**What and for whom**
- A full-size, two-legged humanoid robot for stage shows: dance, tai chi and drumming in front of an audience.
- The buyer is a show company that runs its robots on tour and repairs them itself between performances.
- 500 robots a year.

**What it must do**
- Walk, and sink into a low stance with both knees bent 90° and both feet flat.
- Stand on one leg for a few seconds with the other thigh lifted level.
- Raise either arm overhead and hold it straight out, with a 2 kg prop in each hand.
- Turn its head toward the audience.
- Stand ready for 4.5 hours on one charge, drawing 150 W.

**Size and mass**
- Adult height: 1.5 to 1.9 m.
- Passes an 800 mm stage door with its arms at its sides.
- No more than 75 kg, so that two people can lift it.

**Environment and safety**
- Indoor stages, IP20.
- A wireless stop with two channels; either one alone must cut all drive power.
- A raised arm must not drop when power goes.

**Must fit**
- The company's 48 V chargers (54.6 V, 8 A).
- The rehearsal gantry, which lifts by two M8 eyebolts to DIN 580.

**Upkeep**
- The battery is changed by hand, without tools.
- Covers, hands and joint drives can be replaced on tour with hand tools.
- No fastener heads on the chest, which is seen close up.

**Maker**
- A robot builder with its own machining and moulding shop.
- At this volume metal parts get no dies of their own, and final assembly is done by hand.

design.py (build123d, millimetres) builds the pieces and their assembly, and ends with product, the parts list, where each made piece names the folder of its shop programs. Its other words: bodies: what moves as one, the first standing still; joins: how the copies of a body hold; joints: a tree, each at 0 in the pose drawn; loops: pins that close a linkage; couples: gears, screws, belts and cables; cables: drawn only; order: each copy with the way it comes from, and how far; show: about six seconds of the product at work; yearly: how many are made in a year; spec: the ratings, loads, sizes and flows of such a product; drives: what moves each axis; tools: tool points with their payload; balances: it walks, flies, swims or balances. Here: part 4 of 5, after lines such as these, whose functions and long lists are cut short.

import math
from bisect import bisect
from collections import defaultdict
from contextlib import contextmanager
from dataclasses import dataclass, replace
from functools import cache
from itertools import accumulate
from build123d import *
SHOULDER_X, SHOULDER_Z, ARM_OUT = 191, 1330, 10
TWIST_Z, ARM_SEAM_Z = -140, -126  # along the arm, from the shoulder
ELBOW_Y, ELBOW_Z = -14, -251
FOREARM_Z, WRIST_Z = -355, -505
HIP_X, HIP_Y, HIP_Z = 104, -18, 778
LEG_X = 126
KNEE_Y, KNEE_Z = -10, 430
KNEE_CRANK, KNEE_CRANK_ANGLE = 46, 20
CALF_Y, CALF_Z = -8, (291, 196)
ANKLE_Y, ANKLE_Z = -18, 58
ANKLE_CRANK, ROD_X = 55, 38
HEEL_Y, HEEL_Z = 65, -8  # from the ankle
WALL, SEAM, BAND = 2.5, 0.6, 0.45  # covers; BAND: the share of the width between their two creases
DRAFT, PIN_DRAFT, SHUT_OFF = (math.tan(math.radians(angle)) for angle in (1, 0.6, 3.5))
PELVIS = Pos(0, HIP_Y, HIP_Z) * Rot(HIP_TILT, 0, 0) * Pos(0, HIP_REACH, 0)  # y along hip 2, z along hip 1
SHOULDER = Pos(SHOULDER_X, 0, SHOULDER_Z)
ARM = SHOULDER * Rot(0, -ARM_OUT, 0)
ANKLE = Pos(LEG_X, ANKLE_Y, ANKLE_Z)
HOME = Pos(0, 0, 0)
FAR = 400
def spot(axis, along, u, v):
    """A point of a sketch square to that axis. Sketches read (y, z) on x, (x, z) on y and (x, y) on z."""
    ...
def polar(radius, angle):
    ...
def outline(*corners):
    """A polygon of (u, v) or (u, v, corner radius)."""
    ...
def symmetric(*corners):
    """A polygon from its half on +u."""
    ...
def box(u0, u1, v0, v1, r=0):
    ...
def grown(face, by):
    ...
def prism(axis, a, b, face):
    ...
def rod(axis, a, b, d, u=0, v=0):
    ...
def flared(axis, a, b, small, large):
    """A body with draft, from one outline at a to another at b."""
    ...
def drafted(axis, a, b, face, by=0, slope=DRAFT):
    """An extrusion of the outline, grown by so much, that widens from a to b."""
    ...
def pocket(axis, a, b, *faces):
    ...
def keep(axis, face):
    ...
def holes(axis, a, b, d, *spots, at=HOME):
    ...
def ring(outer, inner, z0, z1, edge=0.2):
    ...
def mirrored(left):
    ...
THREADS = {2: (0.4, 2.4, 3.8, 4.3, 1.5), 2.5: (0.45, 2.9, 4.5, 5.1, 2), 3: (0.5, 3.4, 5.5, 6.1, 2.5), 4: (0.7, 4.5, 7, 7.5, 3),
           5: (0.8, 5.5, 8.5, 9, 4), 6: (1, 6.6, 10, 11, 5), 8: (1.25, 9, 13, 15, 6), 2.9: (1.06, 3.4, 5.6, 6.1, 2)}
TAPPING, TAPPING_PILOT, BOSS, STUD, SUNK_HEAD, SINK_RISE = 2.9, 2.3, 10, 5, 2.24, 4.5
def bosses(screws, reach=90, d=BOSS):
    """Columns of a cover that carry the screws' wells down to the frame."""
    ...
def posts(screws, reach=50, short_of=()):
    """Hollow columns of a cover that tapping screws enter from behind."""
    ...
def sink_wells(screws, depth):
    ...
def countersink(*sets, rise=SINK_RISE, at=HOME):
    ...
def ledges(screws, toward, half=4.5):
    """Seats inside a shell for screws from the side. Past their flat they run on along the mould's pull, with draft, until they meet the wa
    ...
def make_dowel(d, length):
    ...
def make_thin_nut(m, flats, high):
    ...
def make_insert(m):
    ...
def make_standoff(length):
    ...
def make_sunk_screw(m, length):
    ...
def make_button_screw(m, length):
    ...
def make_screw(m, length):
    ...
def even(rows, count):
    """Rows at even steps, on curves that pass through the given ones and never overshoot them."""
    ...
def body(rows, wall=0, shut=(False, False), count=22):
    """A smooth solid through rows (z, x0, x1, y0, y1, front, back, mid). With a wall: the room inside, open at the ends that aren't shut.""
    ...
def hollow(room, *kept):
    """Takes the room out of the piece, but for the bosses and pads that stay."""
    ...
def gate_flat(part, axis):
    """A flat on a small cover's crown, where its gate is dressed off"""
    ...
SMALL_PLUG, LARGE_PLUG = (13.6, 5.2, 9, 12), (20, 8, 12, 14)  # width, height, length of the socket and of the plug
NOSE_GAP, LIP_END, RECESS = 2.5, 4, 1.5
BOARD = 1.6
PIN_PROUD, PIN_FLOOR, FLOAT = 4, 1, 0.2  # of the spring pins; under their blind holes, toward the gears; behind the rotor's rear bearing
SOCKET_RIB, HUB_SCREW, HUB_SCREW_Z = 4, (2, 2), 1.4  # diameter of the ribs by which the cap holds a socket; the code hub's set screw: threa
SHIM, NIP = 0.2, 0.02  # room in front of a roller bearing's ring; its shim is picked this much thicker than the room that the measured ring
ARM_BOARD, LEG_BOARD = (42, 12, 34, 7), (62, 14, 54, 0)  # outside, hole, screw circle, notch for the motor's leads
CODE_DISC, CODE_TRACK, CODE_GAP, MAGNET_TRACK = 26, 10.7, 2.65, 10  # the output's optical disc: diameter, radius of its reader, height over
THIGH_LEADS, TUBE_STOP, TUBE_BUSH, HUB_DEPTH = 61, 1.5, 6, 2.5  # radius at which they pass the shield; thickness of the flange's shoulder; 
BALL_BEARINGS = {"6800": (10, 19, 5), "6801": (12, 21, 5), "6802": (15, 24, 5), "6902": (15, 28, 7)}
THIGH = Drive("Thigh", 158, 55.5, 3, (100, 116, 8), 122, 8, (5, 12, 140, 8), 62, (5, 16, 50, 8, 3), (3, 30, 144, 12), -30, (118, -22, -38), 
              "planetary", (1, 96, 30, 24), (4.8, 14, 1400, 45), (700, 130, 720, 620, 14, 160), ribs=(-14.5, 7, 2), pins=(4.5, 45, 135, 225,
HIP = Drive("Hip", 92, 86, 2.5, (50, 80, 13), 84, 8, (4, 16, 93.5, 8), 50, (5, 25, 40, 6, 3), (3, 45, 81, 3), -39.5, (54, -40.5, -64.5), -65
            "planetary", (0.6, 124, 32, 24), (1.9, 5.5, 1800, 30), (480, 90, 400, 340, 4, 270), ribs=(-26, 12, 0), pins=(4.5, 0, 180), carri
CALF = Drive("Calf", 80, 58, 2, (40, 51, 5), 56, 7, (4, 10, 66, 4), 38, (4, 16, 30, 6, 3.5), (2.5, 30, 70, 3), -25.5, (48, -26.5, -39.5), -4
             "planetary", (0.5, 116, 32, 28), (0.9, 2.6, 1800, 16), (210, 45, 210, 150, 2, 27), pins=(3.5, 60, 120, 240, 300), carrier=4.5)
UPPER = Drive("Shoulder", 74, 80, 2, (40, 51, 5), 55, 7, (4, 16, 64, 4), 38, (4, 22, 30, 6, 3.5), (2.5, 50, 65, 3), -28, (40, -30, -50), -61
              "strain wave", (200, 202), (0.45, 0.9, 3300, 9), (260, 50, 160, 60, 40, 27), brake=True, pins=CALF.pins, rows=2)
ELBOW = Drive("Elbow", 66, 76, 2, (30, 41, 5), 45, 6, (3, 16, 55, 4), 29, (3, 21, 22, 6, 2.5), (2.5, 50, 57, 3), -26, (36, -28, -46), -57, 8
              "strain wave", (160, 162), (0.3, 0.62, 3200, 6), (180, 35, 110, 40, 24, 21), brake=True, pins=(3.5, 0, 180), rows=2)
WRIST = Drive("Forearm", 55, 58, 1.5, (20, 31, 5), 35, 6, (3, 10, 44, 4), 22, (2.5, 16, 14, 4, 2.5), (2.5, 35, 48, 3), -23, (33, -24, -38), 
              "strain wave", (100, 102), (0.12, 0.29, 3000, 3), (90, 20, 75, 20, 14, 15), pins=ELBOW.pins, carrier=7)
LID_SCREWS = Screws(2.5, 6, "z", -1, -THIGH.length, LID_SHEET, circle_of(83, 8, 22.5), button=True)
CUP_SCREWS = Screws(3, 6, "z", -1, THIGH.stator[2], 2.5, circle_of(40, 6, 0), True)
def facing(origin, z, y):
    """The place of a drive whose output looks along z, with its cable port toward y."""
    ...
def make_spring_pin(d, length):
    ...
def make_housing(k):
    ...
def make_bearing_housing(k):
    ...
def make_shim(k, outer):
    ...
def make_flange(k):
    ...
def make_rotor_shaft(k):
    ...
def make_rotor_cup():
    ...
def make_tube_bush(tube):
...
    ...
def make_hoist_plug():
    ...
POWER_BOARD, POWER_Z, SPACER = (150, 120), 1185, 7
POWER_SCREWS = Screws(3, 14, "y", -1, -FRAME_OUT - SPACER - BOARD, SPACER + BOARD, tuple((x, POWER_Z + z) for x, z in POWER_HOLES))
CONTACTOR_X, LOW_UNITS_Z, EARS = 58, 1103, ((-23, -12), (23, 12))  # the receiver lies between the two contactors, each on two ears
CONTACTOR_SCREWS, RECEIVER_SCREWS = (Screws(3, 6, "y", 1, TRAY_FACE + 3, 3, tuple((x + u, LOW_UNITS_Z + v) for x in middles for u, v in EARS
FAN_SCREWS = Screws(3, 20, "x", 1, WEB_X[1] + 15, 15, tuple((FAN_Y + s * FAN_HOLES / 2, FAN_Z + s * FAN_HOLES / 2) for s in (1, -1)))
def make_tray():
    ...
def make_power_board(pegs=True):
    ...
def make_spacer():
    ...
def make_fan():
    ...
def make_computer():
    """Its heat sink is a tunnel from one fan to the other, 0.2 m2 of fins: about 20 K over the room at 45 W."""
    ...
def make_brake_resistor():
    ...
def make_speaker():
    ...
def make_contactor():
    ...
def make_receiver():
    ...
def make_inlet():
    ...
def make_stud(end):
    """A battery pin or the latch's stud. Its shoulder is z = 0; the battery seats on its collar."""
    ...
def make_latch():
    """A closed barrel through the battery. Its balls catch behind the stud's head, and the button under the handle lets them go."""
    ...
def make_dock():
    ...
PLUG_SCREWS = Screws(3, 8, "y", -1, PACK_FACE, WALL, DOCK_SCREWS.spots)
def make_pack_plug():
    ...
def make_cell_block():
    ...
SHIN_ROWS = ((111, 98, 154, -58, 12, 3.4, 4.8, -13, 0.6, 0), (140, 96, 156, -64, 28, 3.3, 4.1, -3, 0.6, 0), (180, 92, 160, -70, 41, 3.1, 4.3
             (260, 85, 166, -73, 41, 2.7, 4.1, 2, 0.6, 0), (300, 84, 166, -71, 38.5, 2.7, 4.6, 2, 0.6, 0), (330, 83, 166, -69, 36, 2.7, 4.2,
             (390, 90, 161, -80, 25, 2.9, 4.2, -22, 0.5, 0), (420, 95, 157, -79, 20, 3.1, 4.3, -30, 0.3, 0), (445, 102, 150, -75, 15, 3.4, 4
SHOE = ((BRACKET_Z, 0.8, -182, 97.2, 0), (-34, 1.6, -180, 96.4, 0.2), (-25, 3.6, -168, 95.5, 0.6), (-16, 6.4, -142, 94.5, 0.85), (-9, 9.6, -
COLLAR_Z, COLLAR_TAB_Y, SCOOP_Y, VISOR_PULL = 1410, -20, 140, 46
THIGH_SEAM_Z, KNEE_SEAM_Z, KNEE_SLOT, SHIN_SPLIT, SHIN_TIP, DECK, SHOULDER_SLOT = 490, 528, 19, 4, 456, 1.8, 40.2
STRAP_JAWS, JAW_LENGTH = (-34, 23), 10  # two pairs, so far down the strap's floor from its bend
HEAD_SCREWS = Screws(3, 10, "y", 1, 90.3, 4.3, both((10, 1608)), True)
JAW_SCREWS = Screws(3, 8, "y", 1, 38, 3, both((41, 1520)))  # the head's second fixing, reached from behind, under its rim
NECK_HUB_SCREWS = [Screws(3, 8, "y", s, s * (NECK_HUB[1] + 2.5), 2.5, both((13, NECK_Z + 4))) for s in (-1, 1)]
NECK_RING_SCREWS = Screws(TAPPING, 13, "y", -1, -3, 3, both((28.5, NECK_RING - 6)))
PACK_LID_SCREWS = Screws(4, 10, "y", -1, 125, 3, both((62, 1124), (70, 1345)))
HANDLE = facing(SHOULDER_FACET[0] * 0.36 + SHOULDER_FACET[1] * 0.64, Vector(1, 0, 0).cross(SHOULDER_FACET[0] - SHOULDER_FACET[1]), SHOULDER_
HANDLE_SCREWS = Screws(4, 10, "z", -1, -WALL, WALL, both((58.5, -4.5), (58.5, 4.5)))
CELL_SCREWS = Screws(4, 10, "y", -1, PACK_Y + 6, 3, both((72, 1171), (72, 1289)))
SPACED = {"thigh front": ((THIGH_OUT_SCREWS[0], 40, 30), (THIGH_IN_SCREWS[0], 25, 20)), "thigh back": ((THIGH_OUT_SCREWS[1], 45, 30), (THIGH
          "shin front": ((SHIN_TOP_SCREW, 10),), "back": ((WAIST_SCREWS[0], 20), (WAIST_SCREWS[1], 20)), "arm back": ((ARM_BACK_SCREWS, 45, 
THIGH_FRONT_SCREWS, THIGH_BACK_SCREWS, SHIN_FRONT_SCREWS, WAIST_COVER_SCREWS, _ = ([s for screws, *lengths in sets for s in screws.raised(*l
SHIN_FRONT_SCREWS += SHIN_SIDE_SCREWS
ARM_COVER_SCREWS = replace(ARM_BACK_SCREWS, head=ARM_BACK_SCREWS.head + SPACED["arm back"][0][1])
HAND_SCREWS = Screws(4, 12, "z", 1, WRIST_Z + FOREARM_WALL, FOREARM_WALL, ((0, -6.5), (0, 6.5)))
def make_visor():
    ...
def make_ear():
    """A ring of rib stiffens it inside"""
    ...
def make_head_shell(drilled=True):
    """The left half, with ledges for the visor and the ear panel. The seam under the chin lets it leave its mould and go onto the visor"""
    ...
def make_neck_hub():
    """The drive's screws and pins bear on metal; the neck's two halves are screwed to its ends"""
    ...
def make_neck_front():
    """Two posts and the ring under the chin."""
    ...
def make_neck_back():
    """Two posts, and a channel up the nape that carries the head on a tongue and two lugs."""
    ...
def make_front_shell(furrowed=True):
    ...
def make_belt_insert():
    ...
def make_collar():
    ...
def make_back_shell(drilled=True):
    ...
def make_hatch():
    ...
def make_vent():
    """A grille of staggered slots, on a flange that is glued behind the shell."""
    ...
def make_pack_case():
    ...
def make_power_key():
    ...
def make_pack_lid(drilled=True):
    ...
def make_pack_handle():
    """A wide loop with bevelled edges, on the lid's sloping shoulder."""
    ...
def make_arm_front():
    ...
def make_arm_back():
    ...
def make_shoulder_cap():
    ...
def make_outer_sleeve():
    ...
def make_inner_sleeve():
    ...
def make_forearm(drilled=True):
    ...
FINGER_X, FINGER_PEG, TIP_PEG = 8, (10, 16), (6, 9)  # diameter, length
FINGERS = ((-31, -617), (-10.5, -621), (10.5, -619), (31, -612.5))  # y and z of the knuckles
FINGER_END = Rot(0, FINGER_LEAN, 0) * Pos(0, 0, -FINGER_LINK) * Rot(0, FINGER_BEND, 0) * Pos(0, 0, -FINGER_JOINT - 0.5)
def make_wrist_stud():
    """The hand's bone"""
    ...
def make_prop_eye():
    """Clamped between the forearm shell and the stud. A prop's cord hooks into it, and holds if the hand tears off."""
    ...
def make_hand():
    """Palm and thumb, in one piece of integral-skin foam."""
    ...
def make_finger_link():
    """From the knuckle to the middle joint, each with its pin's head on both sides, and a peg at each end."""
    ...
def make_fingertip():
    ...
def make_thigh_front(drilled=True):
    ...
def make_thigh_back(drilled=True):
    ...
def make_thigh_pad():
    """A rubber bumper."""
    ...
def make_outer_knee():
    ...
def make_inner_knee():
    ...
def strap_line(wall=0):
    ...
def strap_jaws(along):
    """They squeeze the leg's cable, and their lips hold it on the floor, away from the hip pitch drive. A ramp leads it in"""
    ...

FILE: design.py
def strap_body(wall=0):
    """With a wall: the room inside, open toward the hip's drums and into the thigh."""
    face = outline(*strap_line(wall), (120, 654), (120, 810))
    return prism("y", -FAR, FAR, face) & drafted("x", 30, 120, outline((-46, 640), (10, 640), (7, 800, 14), (-43, 800, 14)), -wall - 0.3)


def strap_rim(by=0):
    """All that lies beyond the strap's edge."""
    return prism("y", -FAR, FAR, outline((46 - by, 900), (46 - by, 764), (50.5 - by, 754), (55.5 - by, 703, 60), (84 - by, 672), (72.5, 664 + by), (30, 635), (30, 500), (FAR, 500), (FAR, 900)))


def make_strap():
    """Guides the leg's cable from the hip axis into the thigh."""
    screws = THIGH_IN_SCREWS[3]
    with BuildPart() as part:
        add(strap_body())
        add(strap_rim(), mode=Mode.SUBTRACT)
        hollow(strap_body(WALL), *(jaw for along in STRAP_JAWS for jaw in strap_jaws(along)))
        add([boss & strap_body(1) for boss in bosses(screws, 55)])
        sink_wells(screws, 60)
        holes("x", 30, 46, 4, (-32, 789), (-4, 789))
    return part.part


def shin_top(wall=0):
    """All above the shin's rim and the calf's deck."""
    return Pos(0, -0.77 * wall, -0.64 * wall) * prism("x", 0, FAR, outline((-54, 480), (-57, 453), (-64, 441, 20), (-44, 396, 44), (0, 351.5), (60, 280), (60, 480)))


def shin_windows(by=0):
    """Outside, a teardrop round the lower crank; inside, one window for the upper crank and the lower drive's cap."""
    teardrop = outline((-38, 149), (1.4, 134), (27, 137, 10), (60, 196), (42, 240, 40), (SHIN_SPLIT, 270), (-38, 228, 50))
    inner = outline((-40, 149), (SHIN_SPLIT, 145), (22, 150, 20), (60, 180), (60, 360), (SHIN_SPLIT - 1, 360), (SHIN_SPLIT - 1, 296, 30), (-39, 250, 10))
    return [*(prism("x", LEG_X + side * (SHIN_HALF + 0.4 - by), LEG_X + side * 100, grown(face, by) if by else face) for side, face in ((1, teardrop), (-1, inner))),
            rod("x", 0, LEG_X - SHIN_HALF + 4, CALF.d + 3 + 2 * by, CALF_Y, CALF_Z[1])]


def shin_tip(wall=0):
    """All above the cap that closes the shin's tip."""
    return prism("x", 0, FAR, outline((-90, SHIN_TIP - 1 - wall), (-40, SHIN_TIP + 2 - wall), (-40, 480), (-90, 480)))


def shin_hem(by=0):
    """All under the end of the front cover's lower rim, which rises toward the seam where the mould shuts off"""
    low = SHIN_ROWS[0][0] + by
    return prism("x", 0, FAR, outline((-30, 0), (-30, low), (0, low + 30 * SHUT_OFF), (0, 0)))


def shin_front_region():
    return outline((-FAR, 0), (-9, 0), (-9, 114), (SHIN_SPLIT, 140), (SHIN_SPLIT, 500), (-FAR, 500))


def make_shin_front(drilled=True):
    with BuildPart() as part:
        add(body(SHIN_ROWS))
        hollow(body(SHIN_ROWS, WALL), shin_tip(WALL), *(seat_ for s in SHIN_FRONT_SCREWS for seat_ in ledges(s, -1)))
        keep("x", shin_front_region())
        for tool in (shin_top(), shin_tip(), shin_hem(), *shin_windows()):
            add(tool, mode=Mode.SUBTRACT)
        if drilled:
            countersink(*SHIN_FRONT_SCREWS)
    return part.part


def deck_slot(by=0):
    """The shin frame's neck rises through the deck."""
    return drafted("y", -20, 40, box(SHIN_HUB_X[0] - 0.4, SHIN_HUB_X[1] + 0.4, 331, 400, 2), by)


def make_shin_back():
    with BuildPart() as part:
        add(body(SHIN_ROWS))
        pocket("x", 0, FAR, grown(shin_front_region(), SEAM))
        hollow(body(SHIN_ROWS, WALL), shin_top(DECK), *bosses(CALF_SCREWS, 20))
        for tool in (shin_top(), deck_slot(), *shin_windows()):
            add(tool, mode=Mode.SUBTRACT)
        sink_wells(CALF_SCREWS, 20)
        gate_flat(part, "y")
    return part.part


@cache
def last(wall=0):
    """The shoe's body: the sole's outline, drawn in and back as it rises. With a wall: the room inside."""
    rim, sections = foot_outline().outer_wire(), []
    front, back = rim.bounding_box().min.Y, rim.bounding_box().max.Y
    stations = ((-125, (-75, -55, -30, 0)), (-85, (0,)), (-45, (0,)), (-5, (0,)), (30, (0,)), (58, (0, 25, 50, 68, 80)))  # along the sole, and the bearings from there
    half = [Vector(0, front), *(rim.closest_points(Vector(*polar(60, angle)) + Vector(0, y))[0] for y, angles in stations for angle in angles), Vector(0, back)]
    run = [0, *accumulate((b - a).length for a, b in zip(half, half[1:]))]
    for z, inset, toe, heel, flat in SHOE:
        points = [Vector(p.X * (1 - (inset + wall) / max(p.X, FOOT_WAIST)), p.Y * ((toe + wall) / front if p.Y < 0 else (heel - wall) / back), z - wall * (flat or 0.2)) for p in half]
        side = Edge.make_spline(points, [Vector(OUT), Vector(IN)], parameters=run, scale=False)
        sections.append(Wire([side, side.mirror(Plane.YZ)]))
    return Solid.make_loft(sections)


def shoe_openings(by=0):
    """For the ankle, and the scallops under its caps and the rod ends."""
    scallops = outline((-52, 4), (-16, -25, 26), (14, -25, 26), (38, -14, 16), (54, -22, 12), (76, -22, 12), (89, 4))
    return [drafted("z", -20, 10, symmetric((19, -74, 13), (27, -34), (27, 84, 18)), by, 3 * DRAFT), prism("x", -FAR, FAR, grown(scallops, by) if by else scallops)]


def make_shoe():
    with BuildPart() as part:
        add(last())
        hollow(last(WALL), *posts(SHOE_SCREWS, short_of=shoe_openings(2)), *(flared("z", BRACKET_Z, 0, *(box(s * 33, s * 60, 40 - t, 40 + t) for t in (0.8, 1.3))) for s in (1, -1)))
        for tool in shoe_openings():
            add(tool, mode=Mode.SUBTRACT)
    return part.part


# ================================================================ the list of pieces, and where each copy goes
GREY, DARK, BRIGHT = "#5f6062 paint", "#46474a paint", "aluminium"
MOULDED = dict(material="PC-ABS", finish=GREY)
FILLED = dict(material="PA6-GF30", finish=GREY)
SOFT = dict(material="rubber EPDM", finish="#5f6062 rubber")
FRAME = dict(material="aluminium 7075-T6", finish=DARK)
PLATE = dict(material="aluminium 6061-T6", finish=DARK)
SHOWN = dict(material="aluminium 7075-T6", finish=GREY)
STEEL = dict(material="alloy steel 42CrMo4", finish="blackened steel")

pieces, makers, copies = {}, {}, defaultdict(list)
bodies, joins, joints, loops, couples, drives, tools, cables = defaultdict(list, torso=[]), [], [], [], [], [], [], []
order = []
benches = [order]


def piece(name, make, *sizes, **words):
    if "bought" not in words:
        words["folder"] = name.lower().replace(" ", "_")
    pieces.setdefault(name, words)
    makers.setdefault(name, (make, *sizes))
    return name


def copy(name, place, link):
    copies[name].append(place)
    bodies[link].append(f"{name}-{len(copies[name])}")
    return bodies[link][-1]


def step(names, way=None, travel=60):
    benches[-1].append({"put": names, **({"from": [round(v, 6) for v in way], "travel": travel} if way is not None else {})})


@contextmanager
def group(name):
    """What is built aside first."""
    benches.append([])
    yield "@" + name
    steps = benches.pop()
    benches[-1].append({"group": name, "steps": steps})


def z_of(place):
    return Plane(place).z_dir


def threads(*sets):
    return [{"male": False, "d": s.m, "pitch": THREADS[s.m][0], "from": spot(s.axis, s.head - s.way * s.grip, *p), "to": spot(s.axis, s.head - s.way * (s.length + 1.5), *p)} for s in sets for p in s.spots]


def male_thread(m, length):
    return [{"male": True, "d": m, "pitch": THREADS[m][0], "from": [0, 0, 0], "to": [0, 0, -length]}]


def make_mirror_image(make):
    return mirrored(make())

class Side:
    """Places pieces that are drawn for the left on either side."""

    def __init__(self, name, sign):
        self.name, self.sign = name, sign

    def __call__(self, word):
        return f"{self.name} {word}".strip()

    def vector(self, v):
        v = Vector(v)
        return Vector(self.sign * v.X, v.Y, v.Z)

    def place(self, left, even="x"):
        """even: the piece's own axis across which it is symmetric, or mirrored."""
        p = Plane(left)
        return Plane(self.vector(p.origin), x_dir=self.vector(p.x_dir) * (self.sign if even == "x" else 1), z_dir=self.vector(p.z_dir) * (self.sign if even == "z" else 1)).location

    def handed(self, name, make, **words):
        return piece(self(name).capitalize(), *((make,) if self.sign > 0 else (make_mirror_image, make)), **words)

    def put(self, name, at, link, way=None, travel=60, even="x"):
        """way: where it comes from, in the frame `at`."""
        new = copy(name, self.place(at, even), link)
        self.bring(new, at, way, travel)
        return new

    def bring(self, name, at, way, travel=60):
        step([name], way and self.vector((at * Pos(way)).position - at.position), travel)

    def screw(self, screws, at, link, travel=0):
        name = piece(f"{screws.kind[0]} {screws.size}", make_sunk_screw if screws.sunk else make_button_screw if screws.button else make_screw, screws.m, screws.length, bought=f"{screws.kind[1]} {screws.size}", finish="blackened steel")
        places = [self.place(at * p) for p in screws.places()]
        step([copy(name, p, link) for p in places], z_of(places[0]), screws.length + 2 + travel)

    def standoffs(self, cover, link, at=HOME):
        for screws, *lengths in SPACED[cover]:
            for place, length in zip(screws.places(), lengths):
                ends = [{"male": male, "d": 3, "pitch": 0.5, "from": [0, 0, z], "to": [0, 0, z - deep]} for male, z, deep in ((True, 0, STUD), (False, length, STUD + 2))]
                name = piece(f"Standoff M3x{length}", make_standoff, length, bought=f"male-female hex standoff M3x{length}, 5.5 across flats", material="steel", finish="zinc steel", threads=ends)
                self.put(name, at * place * Pos(0, 0, -screws.grip), link, UP, STUD + 2)

    def inserts(self, screws, holder, link="torso", at=HOME):
        name = piece(f"Insert M{screws.m}", make_insert, screws.m, bought=f"INSERT M{screws.m}x{2 * screws.m}", finish="brass")
        joins.extend([self.put(name, at * place * Pos(0, 0, -screws.grip), link, UP, 10), holder, "press"] for place in screws.places())

    def pins(self, d, length, places, link, holder):
        for at in places:
            name = piece(f"Spring pin {d}x{length}", make_spring_pin, d, length, bought=f"slotted spring pin ISO 8752 {d}x{length}", material="spring steel", finish="blackened steel")
            joins.append([self.put(name, at, link, UP, length + 2), holder, "press"])

    def dowels(self, dowels, at, link, holder):
        size = f"{dowels.d}x{dowels.length}"
        name = piece(f"Dowel {size}", make_dowel, dowels.d, dowels.length, bought=f"ISO2338 {size}", finish="steel")
        joins.extend([self.put(name, at * place, link, UP, dowels.length), holder, "press"] for place in dowels.places())

    def connector(self, half, size, at, link, way, travel):
        """A socket or a plug, whose mouth lies at `at`."""
        name, words = ("Small", "15 A (30 A peak)") if size is SMALL_PLUG else ("Large", "45 A (90 A peak)")
        return self.put(piece(f"{name} {half}", *((make_plug, size) if half == "plug" else (make_socket, size, half)), bought=f"keyed latching hybrid connector, two poles of {words} and two for signals",
                              material="PA66", finish="black plastic", grams=2 if size is SMALL_PLUG else 5), at, link, way, travel)

    def plug(self, name, travel=7, aside=0):
        """Plugs a drive in. aside."""
        _, k, at, fixed, _, socket_ = motors[self(name)]
        joins.append([self.connector("plug", k.plug, at * Pos(0, k.port_face, port_z(k)), fixed, BEHIND, travel), socket_, "press"])
        if aside:
            benches[-1][-1] = {"put": benches[-1][-1]["put"], "path": [self.vector((at * Pos(move)).position - at.position) for move in ((0, travel, 0), (0, 0, -0.6), (aside, 0, 0))]}

    def coupling(self, size, at, link, holder, way):
        """The socket of a link's own harness, stuck to its frame, and the plug of the cable that crosses the joint: here the harness parts."""
        socket_ = self.connector("coupling socket", size, at, link, way, 10)
        joins.extend([[socket_, holder, "glue"], [self.connector("plug", size, at, link, BEHIND, 7), socket_, "press"]])

    def hinge(self, name, on, moves, at, axis, span=None, kind="hinge", after=None):
        way = self.vector((at * Pos(axis)).position - at.position) * self.sign
        joints.append({"name": self(name), "type": kind, "on": on, "moves": moves, "at": self.vector(at.position), "axis": way, **({"range": span} if span else {}),
                       **({"after": {self(after[0]): after[1]}} if after else {})})

    def bearing(self, code, at, outer_link, inner_link, way, travel=30, size=None, grams=None):
        """Both rings of a sealed bearing, standing on `at`."""
        size = size or BALL_BEARINGS[code]
        name = f"Bearing {code}" if code in BALL_BEARINGS else f"Roller bearing {size[0]}"
        words = f"BEARING {code}" if code in BALL_BEARINGS else f"{code} {size[0]}x{size[1]}x{size[2]}"
        rings = [copy(piece(f"{name} {'outer' if o else 'inner'} ring", make_race, size, o, bought=words, finish="steel", **({"grams": round(grams * (0.7 if o else 0.3))} if grams else {})), self.place(at), link)
                 for o, link in ((True, outer_link), (False, inner_link))]
        step(rings, self.vector(z_of(at)) * way, travel)
        return rings

    def drive(self, k, name, at, fixed, moving, out=None, turns=None, sense=1):
        """Builds a drive aside, and returns its group, for the caller to bring into its ring. out: the place of its output, if that is turned; sense: of the joint about its z."""
        out, rotor, n, back, far = out or at, self(name + " rotor"), k.name, (0, 0, -1), k.length + 5
        stages = "two stages, module {}, ring {} teeth, suns {} and {}, ".format(*k.teeth) if k.gearing == "planetary" else ""
        unit = f"{k.gearing} reducer set {k.ratio:g}:1, {stages}{k.torque(1)} N m peak"
        motor = f"frameless motor {k.bore:g}x{k.stator[1] - k.stator[2]}, 48 V, {k.motor[0]} N m rated, {k.motor[1]} N m at {k.motor[3]} A peak"
        steel = dict(material="steel", finish="steel")
        with group(self(name + " drive")) as module:
            bore, outside, width = k.roller
            shell = piece(f"{n} housing", make_housing, k, **(SHOWN if k in (THIGH, ELBOW) else FRAME))
            housing = nose = self.put(piece(f"{n} bearing housing", make_bearing_housing, k, **FRAME) if k.collar else shell, at, fixed)
            shims = [piece(f"Bearing shim {d}", make_shim, CALF if k is UPPER else k, o, bought=f"shim ring for a ring of {d}, picked from 0.15 to 0.35", grams=0.3, **steel) for d, o in ((outside, True), (bore, False))]
            self.put(shims[0], at * Pos(0, 0, -LIP_END - NIP), fixed, back, far)
            rollers = [self.bearing("crossed roller bearing", at * Pos(0, 0, -LIP_END - width * (row + 1)), fixed, moving, -1, far, k.roller, k.grams[5]) for row in range(k.rows)]
            self.put(shims[1], at * Pos(0, 0, -LIP_END - NIP), moving, UP, 10)
            flange = self.put(piece(f"Output flange {bore}" + " long" * (k is UPPER), make_flange, k, **FRAME), out, moving, UP, 25)
            tube = self.put(piece(f"{n} cable tube", make_tube, k, material="stainless steel 304", finish="stainless steel"), out, moving, back, far)
            same = CALF if k is UPPER else k
            seal = self.put(piece(f"Lip seal {k.roller[0]}", make_seal, same, bought=f"lip seal {k.roller[0] + 5}x{k.roller[1] - 3}x1.3, moulded to order", material="rubber NBR", finish="black rubber", grams=1), at, fixed, (0, 0, 1), 10)
            case = copy(piece(f"{n} reducer case", make_reducer_case, k, bought=unit, grams=k.grams[2], threads=threads(*reducer_screws(k)), **steel), self.place(at), fixed)
            output = copy(piece(f"{n} {'planet carrier' if k.gearing == 'planetary' else 'flexspline'}", make_reducer_output, k, bought=unit, grams=k.grams[3], threads=threads(k.out_screws()), **steel), self.place(out), moving)
            sun = copy(piece(f"{n} {'sun gear' if k.gearing == 'planetary' else 'wave generator'}", make_reducer_input, k, bought=unit, grams=k.grams[4], **steel), self.place(at), rotor)
            step([case, output, sun], self.vector(z_of(at)) * -1, far)
            if k.collar:
                housing = self.put(shell, at, fixed, back, 30)
            else:
                self.screw(k.case_screws, at, fixed)
            code = next(c for c, size in BALL_BEARINGS.items() if size == k.ball)
            stator = self.put(piece(f"{n} stator", make_stator, k, bought=motor, grams=k.grams[0], material="steel", finish="copper"), at, fixed, back, far)
            with group(rotor) as built:
                shaft = rim = self.put(piece(f"{n} rotor shaft", make_rotor_shaft, k, material="steel C45", finish="blackened steel"), at, rotor)
                bush = piece(f"Tube bush {k.tube}", make_tube_bush, k.tube, bought=f"dry-running polymer sleeve bearing {k.tube}x{k.tube + 1}x{TUBE_BUSH}", material="POM", finish="yellow plastic", grams=0.1)
                joins.append([self.put(bush, at * Pos(0, 0, k.board_z + 0.6), rotor, back, 10), shaft, "press"])
                front = self.bearing(code, at * Pos(0, 0, k.gear_end - 5), fixed, rotor, 1, 25)
                if k.flat:
                    rim = self.put(piece(f"{n} rotor cup", make_rotor_cup, material="aluminium 7075-T6", finish=BRIGHT), at, rotor, UP, 20)
                    self.screw(CUP_SCREWS, at, rotor)
                magnets = self.put(piece(f"{n} magnet ring", make_magnet_ring, k, bought=motor, grams=k.grams[1], **steel), at, rotor, UP, 30)
            self.bring(built, at, back, far)
            if k.brake:
                words = dict(bought="spring-applied brake 36 mm, 48 V 4 W, 1 N m, closed, with splined hub", **steel)
                tapped_holes = threads(replace(k.brake_screws, head=k.brake_screws.head - k.shield))
                lining, coil = (copy(piece(part, make, **more, **words), self.place(at * Pos(0, 0, k.shield)), link)
                                for part, make, more, link in (("Brake disc", make_brake_disc, dict(grams=10), rotor), ("Brake body", make_brake_body, dict(grams=45, threads=tapped_holes), fixed)))
                step([lining, coil], self.vector(z_of(at)) * -1, 25)
            rear = self.bearing(code, at * Pos(0, 0, k.shield - 5), fixed, rotor, -1, 15)
            shield = self.put(piece(f"{n} end shield", make_shield, k, **PLATE), at, fixed, back, 15)
            if k.brake:
                self.screw(k.brake_screws, at, fixed)
            magnet = dict(material="steel", finish="black plastic", grams=3)
            fast = self.put(piece(f"Rotor encoder ring {k.shaft}", make_rotor_code, k.shaft, bought=f"magnetic encoder ring, NdFeB N42SH, one pole pair on its face, bore {k.shaft}", **magnet), at * Pos(0, 0, k.board_z + 0.3), rotor, back, 10)
            limb = "Leg" if k.board is LEG_BOARD else "Arm"
            self.put(piece(f"{limb} gap pad", make_gap_pad, k.board, bought="die-cut thermal gap pad, 0.5 mm, 3 W/mK", material="silicone", finish="grey rubber"), at * Pos(0, 0, k.board_z), fixed, back, 15)
            self.put(piece(f"{limb} driver board", make_driver_board, k.board, material="FR4", finish="green plastic"), at * Pos(0, 0, k.board_z) * Rot(0, 180, 0), fixed, (0, 0, 1), 15)
            self.screw(k.board_screws, at, fixed)
            hub, (m, length) = out * Pos(0, 0, k.board_z - BOARD), HUB_SCREW
            hub_thread = [{"male": False, "d": m, "pitch": THREADS[m][0], "from": [0, -k.tube / 2 - 1.5, -HUB_SCREW_Z], "to": [0, -k.tube / 2, -HUB_SCREW_Z]}]
            with group(self(name + " code disc")) as disc_:
                self.put(piece(f"Output encoder ring {k.tube}", make_output_code, k.tube, bought=f"reflective absolute code disc {CODE_DISC} mm on a set-screw hub, bore {k.tube}", material="aluminium", finish="aluminium",
                               grams=1, threads=hub_thread), hub, moving)
                self.put(piece(f"Set screw M{m}x{length}", make_set_screw, m, length, 0.9, bought=f"flat-point socket set screw DIN 913 M{m}x{length}", material="steel", finish="blackened steel",
                               threads=male_thread(m, length)), hub * facing((0, -k.tube / 2 - length, -HUB_SCREW_Z), FRONT, UP), moving, UP, 4)
            self.bring(disc_, hub, back, 10)
            # The socket comes soldered to the board by its tails. It lies in an open notch of the cap, held by its ribs, and leaves with the board
            port = at * Pos(0, k.port_face, port_z(k))
            if not k.flat:
                socket_ = self.connector("socket", k.plug, port, fixed, back, 15)
            self.put(piece(f"{n} cap", make_cap, k, material="aluminium 6061-T6", finish=DARK if k is not HIP else GREY), at, fixed, back, 20)
            self.screw(k.tie_screws, at, fixed)
            if k.flat:
                socket_ = self.connector("flat socket", k.plug, port, fixed, back, 15)
                self.put(piece(f"{n} cap lid", make_cap_lid, material="aluminium 5052-H32", finish=DARK), at, fixed, back, 10)
                self.screw(LID_SCREWS, at, fixed)
            self.pins(k.pins[0], k.pin_length, [out * Pos(*p, PIN_PROUD) for p in k.pin_spots], moving, flange)
        seats = [pair for outer, inner in rollers for pair in ((outer, nose), (inner, flange))]
        joins.extend([*([a, b, "press"] for a, b in (*seats, (seal, nose), (front[1], shaft), (rear[0], shield), (rear[1], shaft))),
                      *([a, b, "glue"] for a, b in ((stator, housing), (front[0], case), (sun, shaft), (magnets, rim), (fast, shaft), (tube, flange)))])
        if k.brake:
            joins.append([lining, shaft, "glue"])
        self.hinge(name + " rotor", fixed, rotor, at, (0, 0, sense))
        couples.append({"follows": rotor, "drive": self(turns or name), "ratio": k.ratio * (1 if k.gearing == "planetary" else -1), "between": [sun, output], "unit": True})
        drives.append({"joint": self(name), "by": [stator, magnets], "rated": k.torque(0), "peak": k.torque(1), "speed": round(k.motor[2] * 6 / k.ratio), "brake": k.brake})
        motors[self(name)] = (self, k, at, fixed, moving, socket_)
        return module

    def mount(self, k, name, at, fixed, moving, travel=None, **more):
        self.bring(self.drive(k, name, at, fixed, moving, **more), at, (0, 0, -1), travel or k.length + 5)
        self.screw(k.mount_screws, at, fixed)


LEFT, RIGHT, MIDDLE = Side("left", 1), Side("right", -1), Side("", 1)
UP, DOWN, FRONT, BEHIND, OUT, IN = (0, 0, 1), (0, 0, -1), (0, -1, 0), (0, 1, 0), (1, 0, 0), (-1, 0, 0)
motors = {}


def ankle_pivot(s, at, outer_link, holder, cross, cross_link, cap, screws):
    words, middle = dict(bought="spherical plain bearing GE12C 12x22x10, PTFE-lined, static rating 28 kN", material="steel", finish="steel"), s.place(at * Pos(0, 0, -ANKLE_BEARING[3] / 2))
    outer, inner = (copy(piece(f"Ankle bearing {part}", make, ANKLE_BEARING, grams=8, **words), middle, link) for part, make, link in (("race", make_ball_race, outer_link), ("ball", make_ball, cross_link)))
    step([outer, inner], z_of(middle), 15)
    pin = s.put(piece("Ankle pin", make_ankle_pin, **STEEL), at * Pos(0, 0, BALL_PROUD), cross_link, UP, 30)
    s.put(piece(*cap, **SHOWN), at, outer_link, UP, 10)
    s.screw(screws, at, outer_link)
    joins.extend([[outer, holder, "press"], [inner, pin, "press"], [pin, cross, "press"]])


def shin_and_foot(s):
    shin, cross_link, foot = s("shin"), s("ankle"), s("foot")
    with group(foot) as built:
        plate = s.put(piece("Foot plate", make_foot_plate, material="aluminium 6061-T6", finish=GREY), ANKLE, foot)
        for dowels in (BRACKET_DOWELS, HEEL_DOWELS):
            s.dowels(dowels, ANKLE, foot, plate)
        bracket = s.put(piece("Foot bracket", make_foot_bracket, **FRAME), ANKLE, foot, UP)
        s.screw(BRACKET_SCREWS, ANKLE, foot)
        cross = s.put(piece("Ankle cross", make_ankle_cross, **FRAME), ANKLE, cross_link, UP)
        for at in ANKLE_ENDS[2:]:
            ankle_pivot(s, ANKLE * at, foot, bracket, cross, cross_link, ("Ankle roll cap", make_roll_cap), ROLL_CAP_SCREWS)
        post = s.put(piece("Heel post", make_heel_post, **FRAME), ANKLE, foot, UP)
        s.screw(HEEL_SCREWS, ANKLE, foot)
        joins.append([s.put(piece("Heel pin", make_heel_pin, **STEEL), ANKLE * Pos(0, HEEL_Y, HEEL_Z) * Rot(0, 90, 0), foot, UP, 50), post, "press"])
        s.put(piece("Shoe", make_shoe, **MOULDED), ANKLE, foot, UP, 70)
        s.screw(SHOE_SCREWS, ANKLE, foot)
        joins.append([s.put(piece("Sole", make_sole, material="rubber NR", finish="#4a4a4c rubber"), ANKLE * Pos(0, 0, -ANKLE_Z), foot, DOWN, 20), plate, "glue"])
    with group(s("lower leg")) as lower_leg:
        frame = s.put(s.handed("shin frame", make_shin_frame, **FRAME), HOME, shin)
        for at, housing, axis, crank in zip(CALF_DRIVES, CALF_HOUSINGS, ("ankle pitch", "ankle roll"), ("upper crank", "lower crank")):
            sense = round(z_of(at).X)
            s.mount(CALF, axis, housing, shin, s(crank), out=at, turns=crank, sense=sense)
            s.plug(axis)
            s.put(piece("Ankle crank", make_ankle_crank, material="aluminium 7075-T6", finish=BRIGHT), at, s(crank), UP, 15)
            s.screw(CALF.out_screws(), at, s(crank))
            s.hinge(crank, shin, s(crank), at, (0, 0, sense))
        pitch, roll = drives[-2:]  # both calf drives work both axes, through the cranks and rods
        for entry, other, lever in ((pitch, roll, HEEL_Y), (roll, pitch, ROD_X)):
            entry.update({"with": other["joint"], "rated": round(2 * CALF.torque(0) * lever / ANKLE_CRANK), "peak": round(2 * CALF.torque(1) * lever / ANKLE_CRANK), "speed": round(entry["speed"] * min(1, ANKLE_CRANK / lever))})
        s.dowels(FORK_DOWELS, ANKLE, shin, frame)
        fork = s.put(piece("Ankle fork", make_ankle_fork, **SHOWN), ANKLE, shin, DOWN, 20)
        s.screw(FORK_SCREWS, ANKLE, shin)
        s.bring(built, HOME, DOWN, 50)
        for at in ANKLE_ENDS[:2]:
            ankle_pivot(s, ANKLE * at, shin, fork, cross, cross_link, ("Ankle cap", make_ankle_cap), ANKLE_CAP_SCREWS)
    # The cranks reach the toe-up end only with the sole nearly level; the controller trades roll for pitch there, and halves the calf drives' torque to spare the heel post's screws
    s.hinge("ankle pitch", shin, cross_link, ANKLE, OUT, [-50, 30])
    s.hinge("ankle roll", cross_link, foot, ANKLE, BEHIND, [-28, 28])
    return lower_leg, frame


def pushrods(s):
    m, *_, shank = ROD_END
    thread = [{"male": True, "d": m, "pitch": THREADS[m][0], "from": [0, 0, -15], "to": [0, 0, -shank]}]
    for way, z, length, which in zip((-1, 1), CALF_Z, ROD_LENGTHS, ("upper", "lower")):
        link, top = s(which + " rod"), Pos(LEG_X + way * ROD_X, CALF_Y + ANKLE_CRANK, z)
        heel, crank, outward = top * Pos(0, 0, -length), s(which + " crank"), Rot(0, 90 * way, 0)
        with group(link) as built:
            s.put(piece(f"{'Long' if way < 0 else 'Short'} pushrod", make_pushrod, length, material="aluminium 7075-T6", finish=BRIGHT), top, link)
            for name, at, half, held, tilt in (("Crank", top, CRANK_BALL, crank, 13), ("Heel", heel * Rot(180, 0, 0), HEEL_BALL, s("foot"), 30)):
                words = dict(bought=f"rod end with male thread M{m}, bore {m}, PTFE-lined, tilts {tilt} degrees, static rating 7 kN", material="stainless steel", finish="stainless steel")
                with group(f"{link} {name.lower()} end") as end:
                    step([copy(piece(f"{name} rod end", make_rod_end, threads=thread, **words), s.place(at), link), copy(piece(f"{name} rod end ball", make_rod_ball, half, **words), s.place(at * outward), held)])
                    s.put(piece(f"Thin nut M{m}", make_thin_nut, *ROD_NUT, bought=f"ISO4035 M{m}", finish="stainless steel"), at * Pos(0, 0, -ROD_BAR_END), link, DOWN, 20)
                s.bring(end, at, UP, 20)
        spacer = piece("Rod end spacer", ring, 9, 6.1, 0, ROD_SPACER, bought="spacer ring 6x9x1", material="steel", finish="steel", grams=0.3)
        s.put(spacer, top * outward * Pos(0, 0, -CRANK_BALL - ROD_SPACER), crank, UP, 10)
        s.bring(built, HOME, (way, 0, 0), 20)
        s.put(piece("Pin cap", make_pin_cap, material="aluminium 6061-T6", finish=BRIGHT), top * outward * Pos(0, 0, CRANK_BALL), crank, UP, 10)
        s.screw(CRANK_PIN_SCREW, top * outward, crank)
        s.screw(HEEL_PIN_SCREW, heel * outward, s("foot"))
        s.hinge(which + " rod", crank, link, top, UP, kind="ball")
        loops.append({"between": [link, s("foot")], "type": "ball", "at": s.vector(heel.position), "axis": OUT})


def hip(s):
    cradle_link, ring_link, at = s("hip cradle"), s("hip ring"), PELVIS * Pos(HIP_X, 0, 0)
    s.mount(HIP, "hip 1", PELVIS * HIP1 * PORT_INWARD, "torso", cradle_link, out=PELVIS * HIP1, sense=-1)
    with group(cradle_link) as built:
        cradle = s.put(piece("Hip cradle", make_cradle, **FRAME), at, cradle_link)
        outer, inner = s.bearing("6902", at * Pos(0, 0, TRUNNION_Z - 7), "torso", cradle_link, -1, 15)
        joins.append([inner, cradle, "press"])
    s.bring(built, at, DOWN, 20)
    s.screw(HIP.out_screws(), PELVIS * HIP1, cradle_link)
    s.mount(HIP, "hip 2", PELVIS * HIP2, cradle_link, ring_link, sense=-1)
    s.plug("hip 2")
    # Turned in by more than about 30 degrees, the yoke's pad meets the pelvis plate and the drums meet the other leg's; the controller keeps them apart
    s.hinge("hip 1", "torso", cradle_link, at, UP, [-40, 40], after=("shoulder roll", 60))
    s.hinge("hip 2", cradle_link, ring_link, at, BEHIND, [-75, 75], after=("shoulder roll", 60))
    return outer

def leg(s):
    ring_link, thigh, shin, crank_link, link_link = s("hip ring"), s("thigh"), s("shin"), s("knee crank"), s("knee link")
    with group(ring_link) as built:
        s.put(piece("Hip ring", make_hip_ring, **FRAME), HIP_CENTRE, ring_link, even="y")
        junction = s.put(piece("Hip junction", make_junction, bought="overmoulded Y lead with keyed latching socket, two poles of 45 A (90 A peak) and two for signals", material="PA66", finish="black plastic", grams=14),
                         HIP_CENTRE, ring_link, IN, 15, even="y")
        s.screw(JUNCTION_SCREWS, HIP_CENTRE, ring_link)
    s.bring(built, HIP_CENTRE, DOWN, 40)
    s.screw(HIP.out_screws(NECK_SCREW_EXTRA), PELVIS * HIP2, ring_link)
    s.mount(THIGH, "hip pitch", HIP_CENTRE * HIP_PITCH, ring_link, thigh, travel=30, sense=-1)
    s.plug("hip pitch", 12, aside=120)
    drives[-1]["peak"] = 200  # the controller's limit
    joins.append([s.connector("plug", LARGE_PLUG, HIP_CENTRE * junction_inlet(), ring_link, BEHIND, 7), junction, "press"])
    inner_plate = s.put(s.handed("thigh inner plate", make_thigh_inner_plate, **FRAME), HOME, thigh, OUT, 40)
    s.screw(THIGH.out_screws(), HIP_CENTRE * HIP_PITCH, thigh)
    for size, at in ((LARGE_PLUG, HIP_COUPLING), (SMALL_PLUG, KNEE_COUPLING)):
        s.coupling(size, at, thigh, inner_plate, UP)
    fuse = piece("Calf fuse", make_calf_fuse, bought="in-line holder with mini blade fuse 15 A 58 V", material="PA66", finish="black plastic", grams=6)
    joins.append([s.put(fuse, CALF_FUSE, thigh, UP, 10), inner_plate, "glue"])
    s.dowels(SPINE_DOWELS, HOME, thigh, inner_plate)
    with group(s("knee unit")) as built:
        outer_plate = s.put(s.handed("thigh outer plate", make_thigh_outer_plate, **FRAME), HOME, thigh)
        s.mount(THIGH, "knee", KNEE_DRIVE, thigh, crank_link, turns="knee crank", sense=-1)
        # The peak holds from 38 to 104 degrees; beyond, the controller keeps the link's force to 7 kN, which leaves 103 N m with the leg straight and 117 N m in a full squat
        s.put(piece("Knee crank", make_knee_crank, **STEEL), KNEE_DRIVE, crank_link, UP, 20)
        s.screw(THIGH.out_screws(), KNEE_DRIVE, crank_link)
        eyes = [Pos(x, p.Y, p.Z) for x, p in zip(LINK_X, (CRANK_PIN, LUG_PIN))]
        with group(link_link) as bushed:
            bar = s.put(piece("Knee link", make_knee_link, **STEEL) if s is LEFT else s.handed("knee link", make_knee_link, **STEEL), Pos(LUG_PIN), link_link)
            for eye in eyes:
                bush = piece("Link bush", ring, LINK_PIN + 2, LINK_PIN, -LINK_EYE / 2, LINK_EYE / 2, bought="wrapped PTFE-lined bush 16x18x8", material="bronze", finish="bronze", grams=3)
                joins.append([s.put(bush, eye * Rot(0, 90, 0), link_link, UP, 12), bar, "press"])
        s.bring(bushed, HOME, IN, 20)
        washer = piece("Lug washer", make_end_washer, *LINK_WASHER, bought="countersunk end washer 20x2 for M3", material="steel", finish="blackened steel")
        s.put(washer, KNEE_DRIVE * Pos(0, KNEE_CRANK, CRANK_SCREW.head - CRANK_SCREW.grip), crank_link, UP, 10)
        s.screw(CRANK_SCREW, KNEE_DRIVE, crank_link)
    s.bring(built, HOME, OUT, 50)
    s.screw(SPINE_SCREWS, HOME, thigh)
    s.screw(POST_SCREWS, HOME, thigh)
    s.plug("knee")
    lower_leg, frame = shin_and_foot(s)
    s.bring(lower_leg, HOME, (0, -0.96, -0.28), 90)
    lug = Pos(SHIN_HUB_X[1], LUG_PIN.Y, LUG_PIN.Z)
    joins.append([s.put(piece("Lug pin", make_lug_pin, **STEEL), lug * Rot(0, 90, 0), shin, UP, 25), frame, "press"])
    s.put(washer, lug * Pos(-LUG_SPAN, 0, 0) * Rot(0, -90, 0), shin, UP, 10)
    s.screw(LUG_SCREW, HOME, shin)
    knee = Pos(0, KNEE_Y, KNEE_Z)
    shim = piece("Knee shim", ring, 28, 20.1, 0, 1.5, bought="shim ring DIN 988 20x28x1.5", material="steel", finish="steel", grams=2)
    rings = []  # the shims are picked to preload the bearings
    for way, face, plate in ((-1, SHIN_HUB_X[0], inner_plate), (1, SHIN_HUB_X[1], outer_plate)):
        at = knee * Pos(face, 0, 0) * Rot(0, 90 * way, 0)
        s.put(shim, at, shin, UP, 20)
        outer, inner = (copy(piece(f"Knee bearing {part}", make_taper_ring, part == "cup", bought="tapered roller bearing 32904, 20x37x12, greased", finish="steel", grams=g), s.place(at * Pos(0, 0, 1.5)), link)
                        for part, g, link in (("cup", 20, thigh), ("cone", 36, shin)))
        step([outer, inner], s.vector(z_of(at)), 15)
        joins.append([outer, plate, "press"])
        rings.append(inner)
    shaft = s.put(piece("Knee shaft", make_knee_shaft, **STEEL), knee * Pos(KNEE_ENDS[1], 0, 0) * Rot(0, 90, 0), shin, UP, 50)
    joins.extend([other, shaft, "press"] for other in (*rings, frame))
    s.put(piece("Knee washer", make_end_washer, *KNEE_WASHER, bought="countersunk end washer GN 184, 28x3.5 for M5", material="steel", finish="blackened steel"), knee * Pos(KNEE_ENDS[0], 0, 0) * Rot(0, -90, 0), shin, UP, 10)
    s.screw(KNEE_SCREW, HOME, shin)
    s.hinge("hip pitch", ring_link, thigh, Pos(PITCH_FACE, HIP_Y, HIP_Z), IN, [-50, 110])
    s.hinge("knee", thigh, shin, knee * Pos(LEG_X, 0, 0), OUT, [-5, 140], after=("ankle pitch", -20))
    s.hinge("knee crank", thigh, crank_link, KNEE_DRIVE, DOWN)
    s.hinge("knee link", crank_link, link_link, eyes[0], OUT)
    loops.append({"between": [link_link, shin], "at": s.vector(eyes[1].position), "axis": OUT})

    def cover(name, make, link, way, *screws, travel=70, words=MOULDED):
        spaced = name.removesuffix(" cover") in SPACED
        if spaced:
            s.standoffs(name.removesuffix(" cover"), link)
        new = s.put(s.handed(name, make, **words), HOME, link, way, travel)
        for each in screws:
            s.screw(each, HOME, link, 5 if spaced else 55)
        return new

    cover("shin front cover", make_shin_front, shin, FRONT, *SHIN_FRONT_SCREWS)
    cover("shin back cover", make_shin_back, shin, BEHIND, CALF_SCREWS)
    pushrods(s)
    cover("thigh strap", make_strap, thigh, IN, THIGH_IN_SCREWS[3], travel=20)
    front = cover("thigh front cover", make_thigh_front, thigh, FRONT, *THIGH_FRONT_SCREWS, travel=140)
    cover("thigh back cover", make_thigh_back, thigh, BEHIND, *THIGH_BACK_SCREWS, travel=20)
    joins.append([cover("thigh pad", make_thigh_pad, thigh, OUT, travel=15, words=SOFT), front, "glue"])
    cover("outer knee cover", make_outer_knee, thigh, OUT, THIGH_OUT_SCREWS[2], travel=40)
    cover("inner knee cover", make_inner_knee, thigh, IN, THIGH_IN_SCREWS[2], travel=40)


def passive_hand(s):
    link = s("hand")
    with group(s("passive hand")) as built:
        palm = s.put(s.handed("palm", make_hand, material="foam", finish=SOFT["finish"]), ARM, link)
        joins.append([s.put(piece("Wrist stud", make_wrist_stud, material="aluminium 6061-T6", finish=GREY), ARM, link, UP, 60), palm, "glue"])
        for y, z in FINGERS:
            knuckle = ARM * Pos(FINGER_X, y, z)
            finger = s.put(piece("Finger link", make_finger_link, **SOFT), knuckle, link, DOWN, 25, even="y")
            joins.extend([other, finger, "glue"] for other in (palm, s.put(piece("Fingertip", make_fingertip, **SOFT), knuckle * FINGER_END, link, DOWN, 15)))
    return built, palm


def arm(s):
    yoke, upper, elbow, forearm, hand = (s(n) for n in ("shoulder yoke", "upper arm", "elbow link", "forearm link", "hand"))

    def cover(name, make, link, way, *screws, travel=50):
        new = s.put(s.handed(name, make, **MOULDED), ARM, link, way, travel)
        for each in screws:
            s.screw(each, ARM, link, 20)
        return new

    s.put(piece("Shoulder yoke", make_shoulder_yoke, **FRAME), SHOULDER, yoke, OUT, 20, even="z")
    s.screw(UPPER.out_screws(), SHOULDER * SHOULDER_PITCH, yoke)
    s.mount(UPPER, "shoulder roll", SHOULDER * ROLL_HOUSING, yoke, upper, out=ARM * SHOULDER_ROLL)
    s.plug("shoulder roll")
    with group(s("arm")) as built:
        sleeve = s.put(piece("Arm twist sleeve", make_twist_sleeve, **FRAME), ARM, upper)
        s.mount(ELBOW, "arm twist", ARM * ARM_TWIST, upper, elbow, travel=90, sense=-1)
        s.dowels(CARRIER_DOWELS, ARM, upper, sleeve)
        s.put(piece("Arm carrier", make_arm_carrier, **FRAME), ARM, upper, FRONT, 20)
        for screws in CARRIER_SCREWS:
            s.screw(screws, ARM, upper)
        s.put(s.handed("elbow bracket", make_elbow_bracket, **SHOWN), ARM, elbow, DOWN, 20)
        s.screw(ELBOW.out_screws(ELBOW_SCREW_EXTRA), ARM * ARM_TWIST, elbow)
        s.mount(ELBOW, "elbow", ARM * ELBOW_DRIVE, elbow, forearm, out=ARM * ELBOW_OUTPUT)
        s.plug("elbow")
        with group(s("forearm")) as lower:
            s.put(piece("Forearm sleeve", make_forearm_sleeve, **SHOWN), ARM, forearm, even="y")
            s.mount(WRIST, "forearm twist", ARM * FOREARM_TWIST, forearm, hand, travel=70, sense=-1)
            s.put(piece("Forearm hub", make_forearm_hub, **PLATE), ARM, hand, DOWN, 15)
            s.screw(WRIST.out_screws(), ARM * FOREARM_TWIST, hand)
            bracket = s.put(s.handed("forearm bracket", make_forearm_arm, **SHOWN), ARM, forearm, IN, 15)
            s.screw(FOREARM_ARM_SCREWS, ARM, forearm)
            s.pins(3.5, 12, [ARM * facing((ELBOW_FACE - 4.5, *p), IN, UP) for p in FOREARM_PINS], forearm, bracket)
            with group(s("wrist")) as wrist:
                s.put(piece("Forearm shell", make_forearm, **FILLED), ARM, hand)
                s.put(piece("Prop eye", make_prop_eye, material="stainless steel 304", finish="stainless steel"), ARM, hand, DOWN, 20, even="y")
                whole_hand, palm = passive_hand(s)
                s.bring(whole_hand, ARM, DOWN, 20)
                s.screw(HAND_SCREWS, ARM, hand, 150)
            s.bring(wrist, ARM, DOWN, 25)
            for screws, at in FOREARM_RING:
                s.screw(screws, ARM * at, hand, 5)
        s.bring(lower, ARM, IN, 20)
        s.screw(ELBOW.out_screws(ELBOW_SCREW_EXTRA), ARM * ELBOW_OUTPUT, forearm)
        s.plug("forearm twist")
        s.put(piece("Cable guard", make_cable_guard, material="aluminium 5052-H32", finish=GREY), ARM * GUARD_PLACE, forearm, UP, 10)
        s.screw(GUARD_SCREWS, ARM * GUARD_PLACE, forearm)
        cover("outer elbow sleeve", make_outer_sleeve, elbow, OUT, SLEEVE_SCREWS[0], travel=80)
        cover("inner elbow sleeve", make_inner_sleeve, elbow, IN, SLEEVE_SCREWS[1])
    s.bring(built, ARM, FRONT, 100)
    s.screw(UPPER.out_screws(), ARM * SHOULDER_ROLL, upper)
    s.plug("arm twist")
    s.put(piece("Shoulder top cover", make_shoulder_cap, **MOULDED), SHOULDER, yoke, (0.6, 0, 0.8), 60, even="y")
    s.screw(SHOULDER_CAP_SCREWS, SHOULDER, yoke, 25)
    with group(s("arm front cover")) as built:
        s.inserts(ARM_FRONT_SCREWS, cover("arm front cover", make_arm_front, upper, None), upper, ARM)
    s.bring(built, ARM, FRONT, 60)
    s.screw(ARM_FRONT_SCREWS, ARM, upper)
    s.standoffs("arm back", upper, ARM)
    cover("arm back cover", make_arm_back, upper, BEHIND, ARM_COVER_SCREWS, travel=70)
    s.hinge("shoulder pitch", "torso", yoke, SHOULDER, IN, [-170, 170])
    s.hinge("shoulder roll", yoke, upper, SHOULDER, FRONT, [-30 - ARM_OUT, 95 - ARM_OUT])
    s.hinge("arm twist", upper, elbow, ARM * Pos(0, 0, TWIST_Z), UP, [-170, 170])
    s.hinge("elbow", elbow, forearm, ARM * Pos(0, ELBOW_Y, ELBOW_Z), IN, [0, 118])
    s.hinge("forearm twist", forearm, hand, ARM * Pos(0, 0, FOREARM_Z), UP, [-170, 170])
    tools.append({"on": palm, "at": s.vector((ARM * Pos(0, 0, -580)).position), "payload_kg": 2})

def torso():
    m, sides = MIDDLE, (LEFT, RIGHT)

    def fit(name, make, way, *screws, at=HOME, link="torso", travel=60, reach=0, **words):
        new = m.put(piece(name, make, **words), at, link, way, travel)
        for each in screws:
            m.screw(each, at, link, reach)
        return new

    pelvis = fit("Pelvis plate", make_pelvis_plate, None, at=PELVIS, **FRAME)
    for dowels in (REAR_FRAME_DOWELS, CHEEK_DOWELS):
        m.dowels(dowels, PELVIS, "torso", pelvis)
    outboard = [hip(s) for s in sides]
    rear = fit("Pelvis rear frame", make_rear_frame, DOWN, REAR_FRAME_SCREWS, at=PELVIS, travel=130, **FRAME)
    joins.extend([ring_, rear, "press"] for ring_ in outboard)
    fit("Inertial sensor", make_imu, FRONT, IMU_SCREWS, at=PELVIS, travel=20, bought="six-axis inertial sensor module, 5 V", finish="black plastic", material="aluminium", grams=25)
    cheeks = [copy(piece("Pelvis cheek", make_pelvis_cheek, **PLATE), Pos((s.sign - 1) * sum(CHEEK_X) / 2, 0, 0), "torso") for s in sides]
    step(cheeks, z_of(PELVIS), 30)
    m.screw(CHEEK_SCREWS, PELVIS, "torso")
    for s, cheek in zip(sides, cheeks):
        for dowels in FRAME_DOWELS["cheek"]:
            s.dowels(replace(dowels, spots=dowels.spots[::2]), HOME, "torso", cheek)
        s.plug("hip 1", 30)
    fit("Torso front plate", make_front_plate, FRONT, FRAME_SCREWS["cheek"][0], **PLATE)
    for s in sides:
        with group(s("shoulder mount")) as built:
            mount = s.put(piece("Shoulder mount", make_shoulder_mount, **PLATE), HOME, "torso", even="y")
            for dowels in FRAME_DOWELS["shoulder"]:
                s.dowels(replace(dowels, spots=dowels.spots[::2]), HOME, "torso", mount)
            s.mount(UPPER, "shoulder pitch", SHOULDER * SHOULDER_PITCH, "torso", s("shoulder yoke"), sense=-1)
            s.plug("shoulder pitch")
        s.bring(built, HOME, BEHIND, 30)
    m.screw(FRAME_SCREWS["shoulder"][0], HOME, "torso")
    with group("neck mount") as built:
        fit("Neck mount", make_neck_mount, None, **PLATE)
        m.mount(WRIST, "neck", NECK_HOUSING, "torso", "head", out=NECK)
        m.plug("neck")
    m.bring(built, HOME, BEHIND, 30)
    m.screw(FRAME_SCREWS["neck"][0], HOME, "torso")
    unit = dict(material="ABS", finish="black plastic")
    with group("electrics") as built:
        fit("Electronics tray", make_tray, None, material="aluminium 5052-H32", finish=BRIGHT)
        fit("Computer", make_computer, BEHIND, COMPUTER_SCREWS, reach=40, bought="16-core embedded computer, 12 V 45 W, with tunnel heat sink, Wi-Fi antennas and five CAN FD ports, each terminated with 120 ohm", grams=880, material="aluminium", finish="aluminium")
        for x in (CONTACTOR_X, -CONTACTOR_X):
            fit("Contactor", make_contactor, BEHIND, at=Pos(x, TRAY_FACE, LOW_UNITS_Z), bought="DC contactor 72 V 100 A with auxiliary contact, coil 12 V 3 W", grams=190, **unit)
        fit("Stop receiver", make_receiver, BEHIND, at=Pos(0, TRAY_FACE, LOW_UNITS_Z), bought="two-channel wireless emergency stop receiver, 12 V, relay output", grams=50, **unit)
        for screws in (CONTACTOR_SCREWS, RECEIVER_SCREWS):
            m.screw(screws, HOME, "torso")
    m.bring(built, HOME, BEHIND, 90)
    m.screw(TRAY_SCREWS, HOME, "torso")
    for s in sides:
        with group(s("side web")) as built:
            web = copy(piece("Side web", make_side_web, **PLATE), Pos((s.sign - 1) * sum(WEB_X) / 2, 0, 0), "torso")
            step([web])
            for dowels in FRAME_DOWELS["web"]:
                s.dowels(replace(dowels, spots=dowels.spots[::2]), HOME, "torso", web)
            step([copy(piece("Fan", make_fan, bought="fan 60x60x15, 12 V 2 W", grams=45, **unit), Pos((s.sign - 1) * (WEB_X[1] + FAN_SCREWS.head) / 2, 0, 0), "torso")], s.vector(OUT), 20)
            s.screw(FAN_SCREWS, HOME, "torso")
        s.bring(built, HOME, BEHIND, 90)
    m.screw(FRAME_SCREWS["web"][0], HOME, "torso")
    spacer = piece("Board spacer", make_spacer, bought="nylon spacer 3.2x6x7", material="PA6", finish="white plastic", grams=0.2)
    step([copy(spacer, facing((x, -FRAME_OUT, z), FRONT, UP), "torso") for x, z in POWER_SCREWS.spots], FRONT, 20)
    m.put(piece("Power board", make_power_board, material="FR4", finish="green plastic"), facing((0, -FRAME_OUT - SPACER, POWER_Z), FRONT, UP), "torso", UP, 40)
    m.screw(POWER_SCREWS, HOME, "torso")
    fit("Brake resistor", make_brake_resistor, FRONT, RESISTOR_SCREWS, bought="aluminium-housed wirewound resistor 1.5 ohm 100 W, 2.5 kW for 1 s, with thermal switch that opens at 90 C", grams=115, material="aluminium", finish="aluminium")
    fit("Speaker", make_speaker, FRONT, SPEAKER_SCREWS, bought="speaker 32 mm, 4 ohm 3 W", grams=35, **unit)
    fit("Torso back plate", make_back_plate, BEHIND, *(pair[1] for pair in FRAME_SCREWS.values()), **PLATE)
    fit("Battery socket", make_dock, BEHIND, DOCK_SCREWS, bought="blade socket 60 V 120 A with signal pins", grams=30, **unit)
    fit("Charging inlet", make_inlet, BEHIND, INLET_SCREWS, bought="panel socket 60 V 15 A, for the 54.6 V 8 A charger", grams=15, **unit)
    latch_words = dict(bought="push-button ball-lock clamp 8 mm with its stud, holds 1 kN", material="stainless steel", finish="stainless steel")
    male = male_thread(PACK_PINS.m, PACK_PINS.length)
    for place in PACK_PINS.places():
        m.put(piece("Battery pin", make_stud, PACK_PIN_END, bought="locating pin 8 mm with collar and M5 stud", material="stainless steel", finish="stainless steel", threads=male), place, "torso", UP, 10)
    stud = m.put(piece("Battery latch stud", make_stud, PACK_PIN_END + 6, threads=male, **latch_words), LATCH_STUD.places()[0], "torso", UP, 10)
    for s in sides:
        leg(s)
    with group("front shell") as built:
        m.inserts(FRONT_SCREWS, fit("Front shell", make_front_shell, None, **MOULDED))
    m.bring(built, HOME, FRONT, 100)
    m.screw(FRONT_SCREWS, HOME, "torso")
    fit("Belt insert", make_belt_insert, FRONT, BELT_SCREWS, reach=45, **MOULDED)
    m.standoffs("back", "torso")
    with group("back shell") as built:
        back = fit("Back shell", make_back_shell, None, **MOULDED)
        for s in sides:
            joins.append([s.put(s.handed("vent", make_vent, material="PC-ABS", finish=DARK), HOME, "torso", IN, 20), back, "glue"])
    m.bring(built, HOME, BEHIND, 100)
    for screws in (BACK_SCREWS, *WAIST_COVER_SCREWS):
        m.screw(screws, HOME, "torso", 10)
    fit("Back hatch", make_hatch, BEHIND, HATCH_SCREW, travel=70, reach=60, **MOULDED)
    fit("Collar", make_collar, UP, COLLAR_SCREWS, **MOULDED)
    male = male_thread(HOIST_PLUGS.m, HOIST_PLUGS.length)
    for place in HOIST_PLUGS.places():
        m.put(piece("Hoist plug", make_hoist_plug, bought="blanking screw M8x12", material="PA6", finish="#5f6062 plastic", threads=male), place, "torso", UP, 15)
    # The battery comes off without a tool; meanwhile the charger, plugged in behind the hatch, keeps the computer running
    with group("battery") as built:
        fit("Battery case", make_pack_case, None, **MOULDED)
        fit("Battery plug", make_pack_plug, BEHIND, PLUG_SCREWS, travel=50, bought="blade plug 60 V 120 A with signal pins", grams=25, threads=threads(PLUG_SCREWS), **unit)
        fit("Cell block", make_cell_block, BEHIND, CELL_SCREWS, travel=70, bought="lithium-ion module 13S4P, high-rate 21700 cells, 48 V 19.2 Ah, 120 A peak, with protection and charge control board, fuses and thermistor",
            grams=4300, material="steel", finish="blue plastic", threads=threads(CELL_SCREWS))
        joins.append([fit("Battery latch", make_latch, BEHIND, LATCH_SCREWS, grams=70, threads=threads(LATCH_SCREWS), **latch_words), stud, "clamp"])
        with group("battery lid") as lid:
            shell = fit("Battery lid", make_pack_lid, None, **MOULDED)
            m.inserts(PACK_LID_SCREWS, shell)
            joins.append([fit("Power key", make_power_key, BEHIND, travel=10, bought="self-adhesive membrane key 27x11 with tail", material="PET", finish=GREY, grams=0.5), shell, "glue"])
            fit("Battery handle", make_pack_handle, UP, HANDLE_SCREWS, at=HANDLE, travel=20, material="aluminium 6061-T6", finish=GREY)
        m.bring(lid, HOME, BEHIND, 70)
        m.screw(PACK_LID_SCREWS, HOME, "torso", 60)
    m.bring(built, HOME, BEHIND, 70)
    for s in sides:
        arm(s)
    fit("Neck hub", make_neck_hub, UP, link="head", travel=10, **PLATE)
    m.screw(WRIST.out_screws(), NECK, "head")
    with group("nape") as built:
        nape = fit("Neck back", make_neck_back, None, link="head", **FILLED)
        for screws in (HEAD_SCREWS, JAW_SCREWS):
            m.inserts(screws, nape, "head")
    m.bring(built, HOME, BEHIND, 40)
    m.screw(NECK_HUB_SCREWS[1], HOME, "head", 30)
    fit("Neck front", make_neck_front, FRONT, NECK_HUB_SCREWS[0], NECK_RING_SCREWS, link="head", travel=40, reach=30, **FILLED)
    with group("head") as built:
        visor = fit("Visor", make_visor, None, link="head", material="PC", finish="#1e1f22 plastic")
        for s in sides:
            shell = s.put(s.handed("head shell", make_head_shell, **MOULDED), HOME, "head", (0, *polar(1, -VISOR_PULL)), 120)
            joins.extend([other, shell, "glue"] for other in (visor, s.put(s.handed("ear panel", make_ear, **MOULDED), HOME, "head", OUT, 30)))
    m.bring(built, HOME, UP, 160)
    for screws in (HEAD_SCREWS, JAW_SCREWS):
        m.screw(screws, HOME, "head", 5)
    m.hinge("neck", "torso", "head", NECK, UP, [-60, 60])


torso()
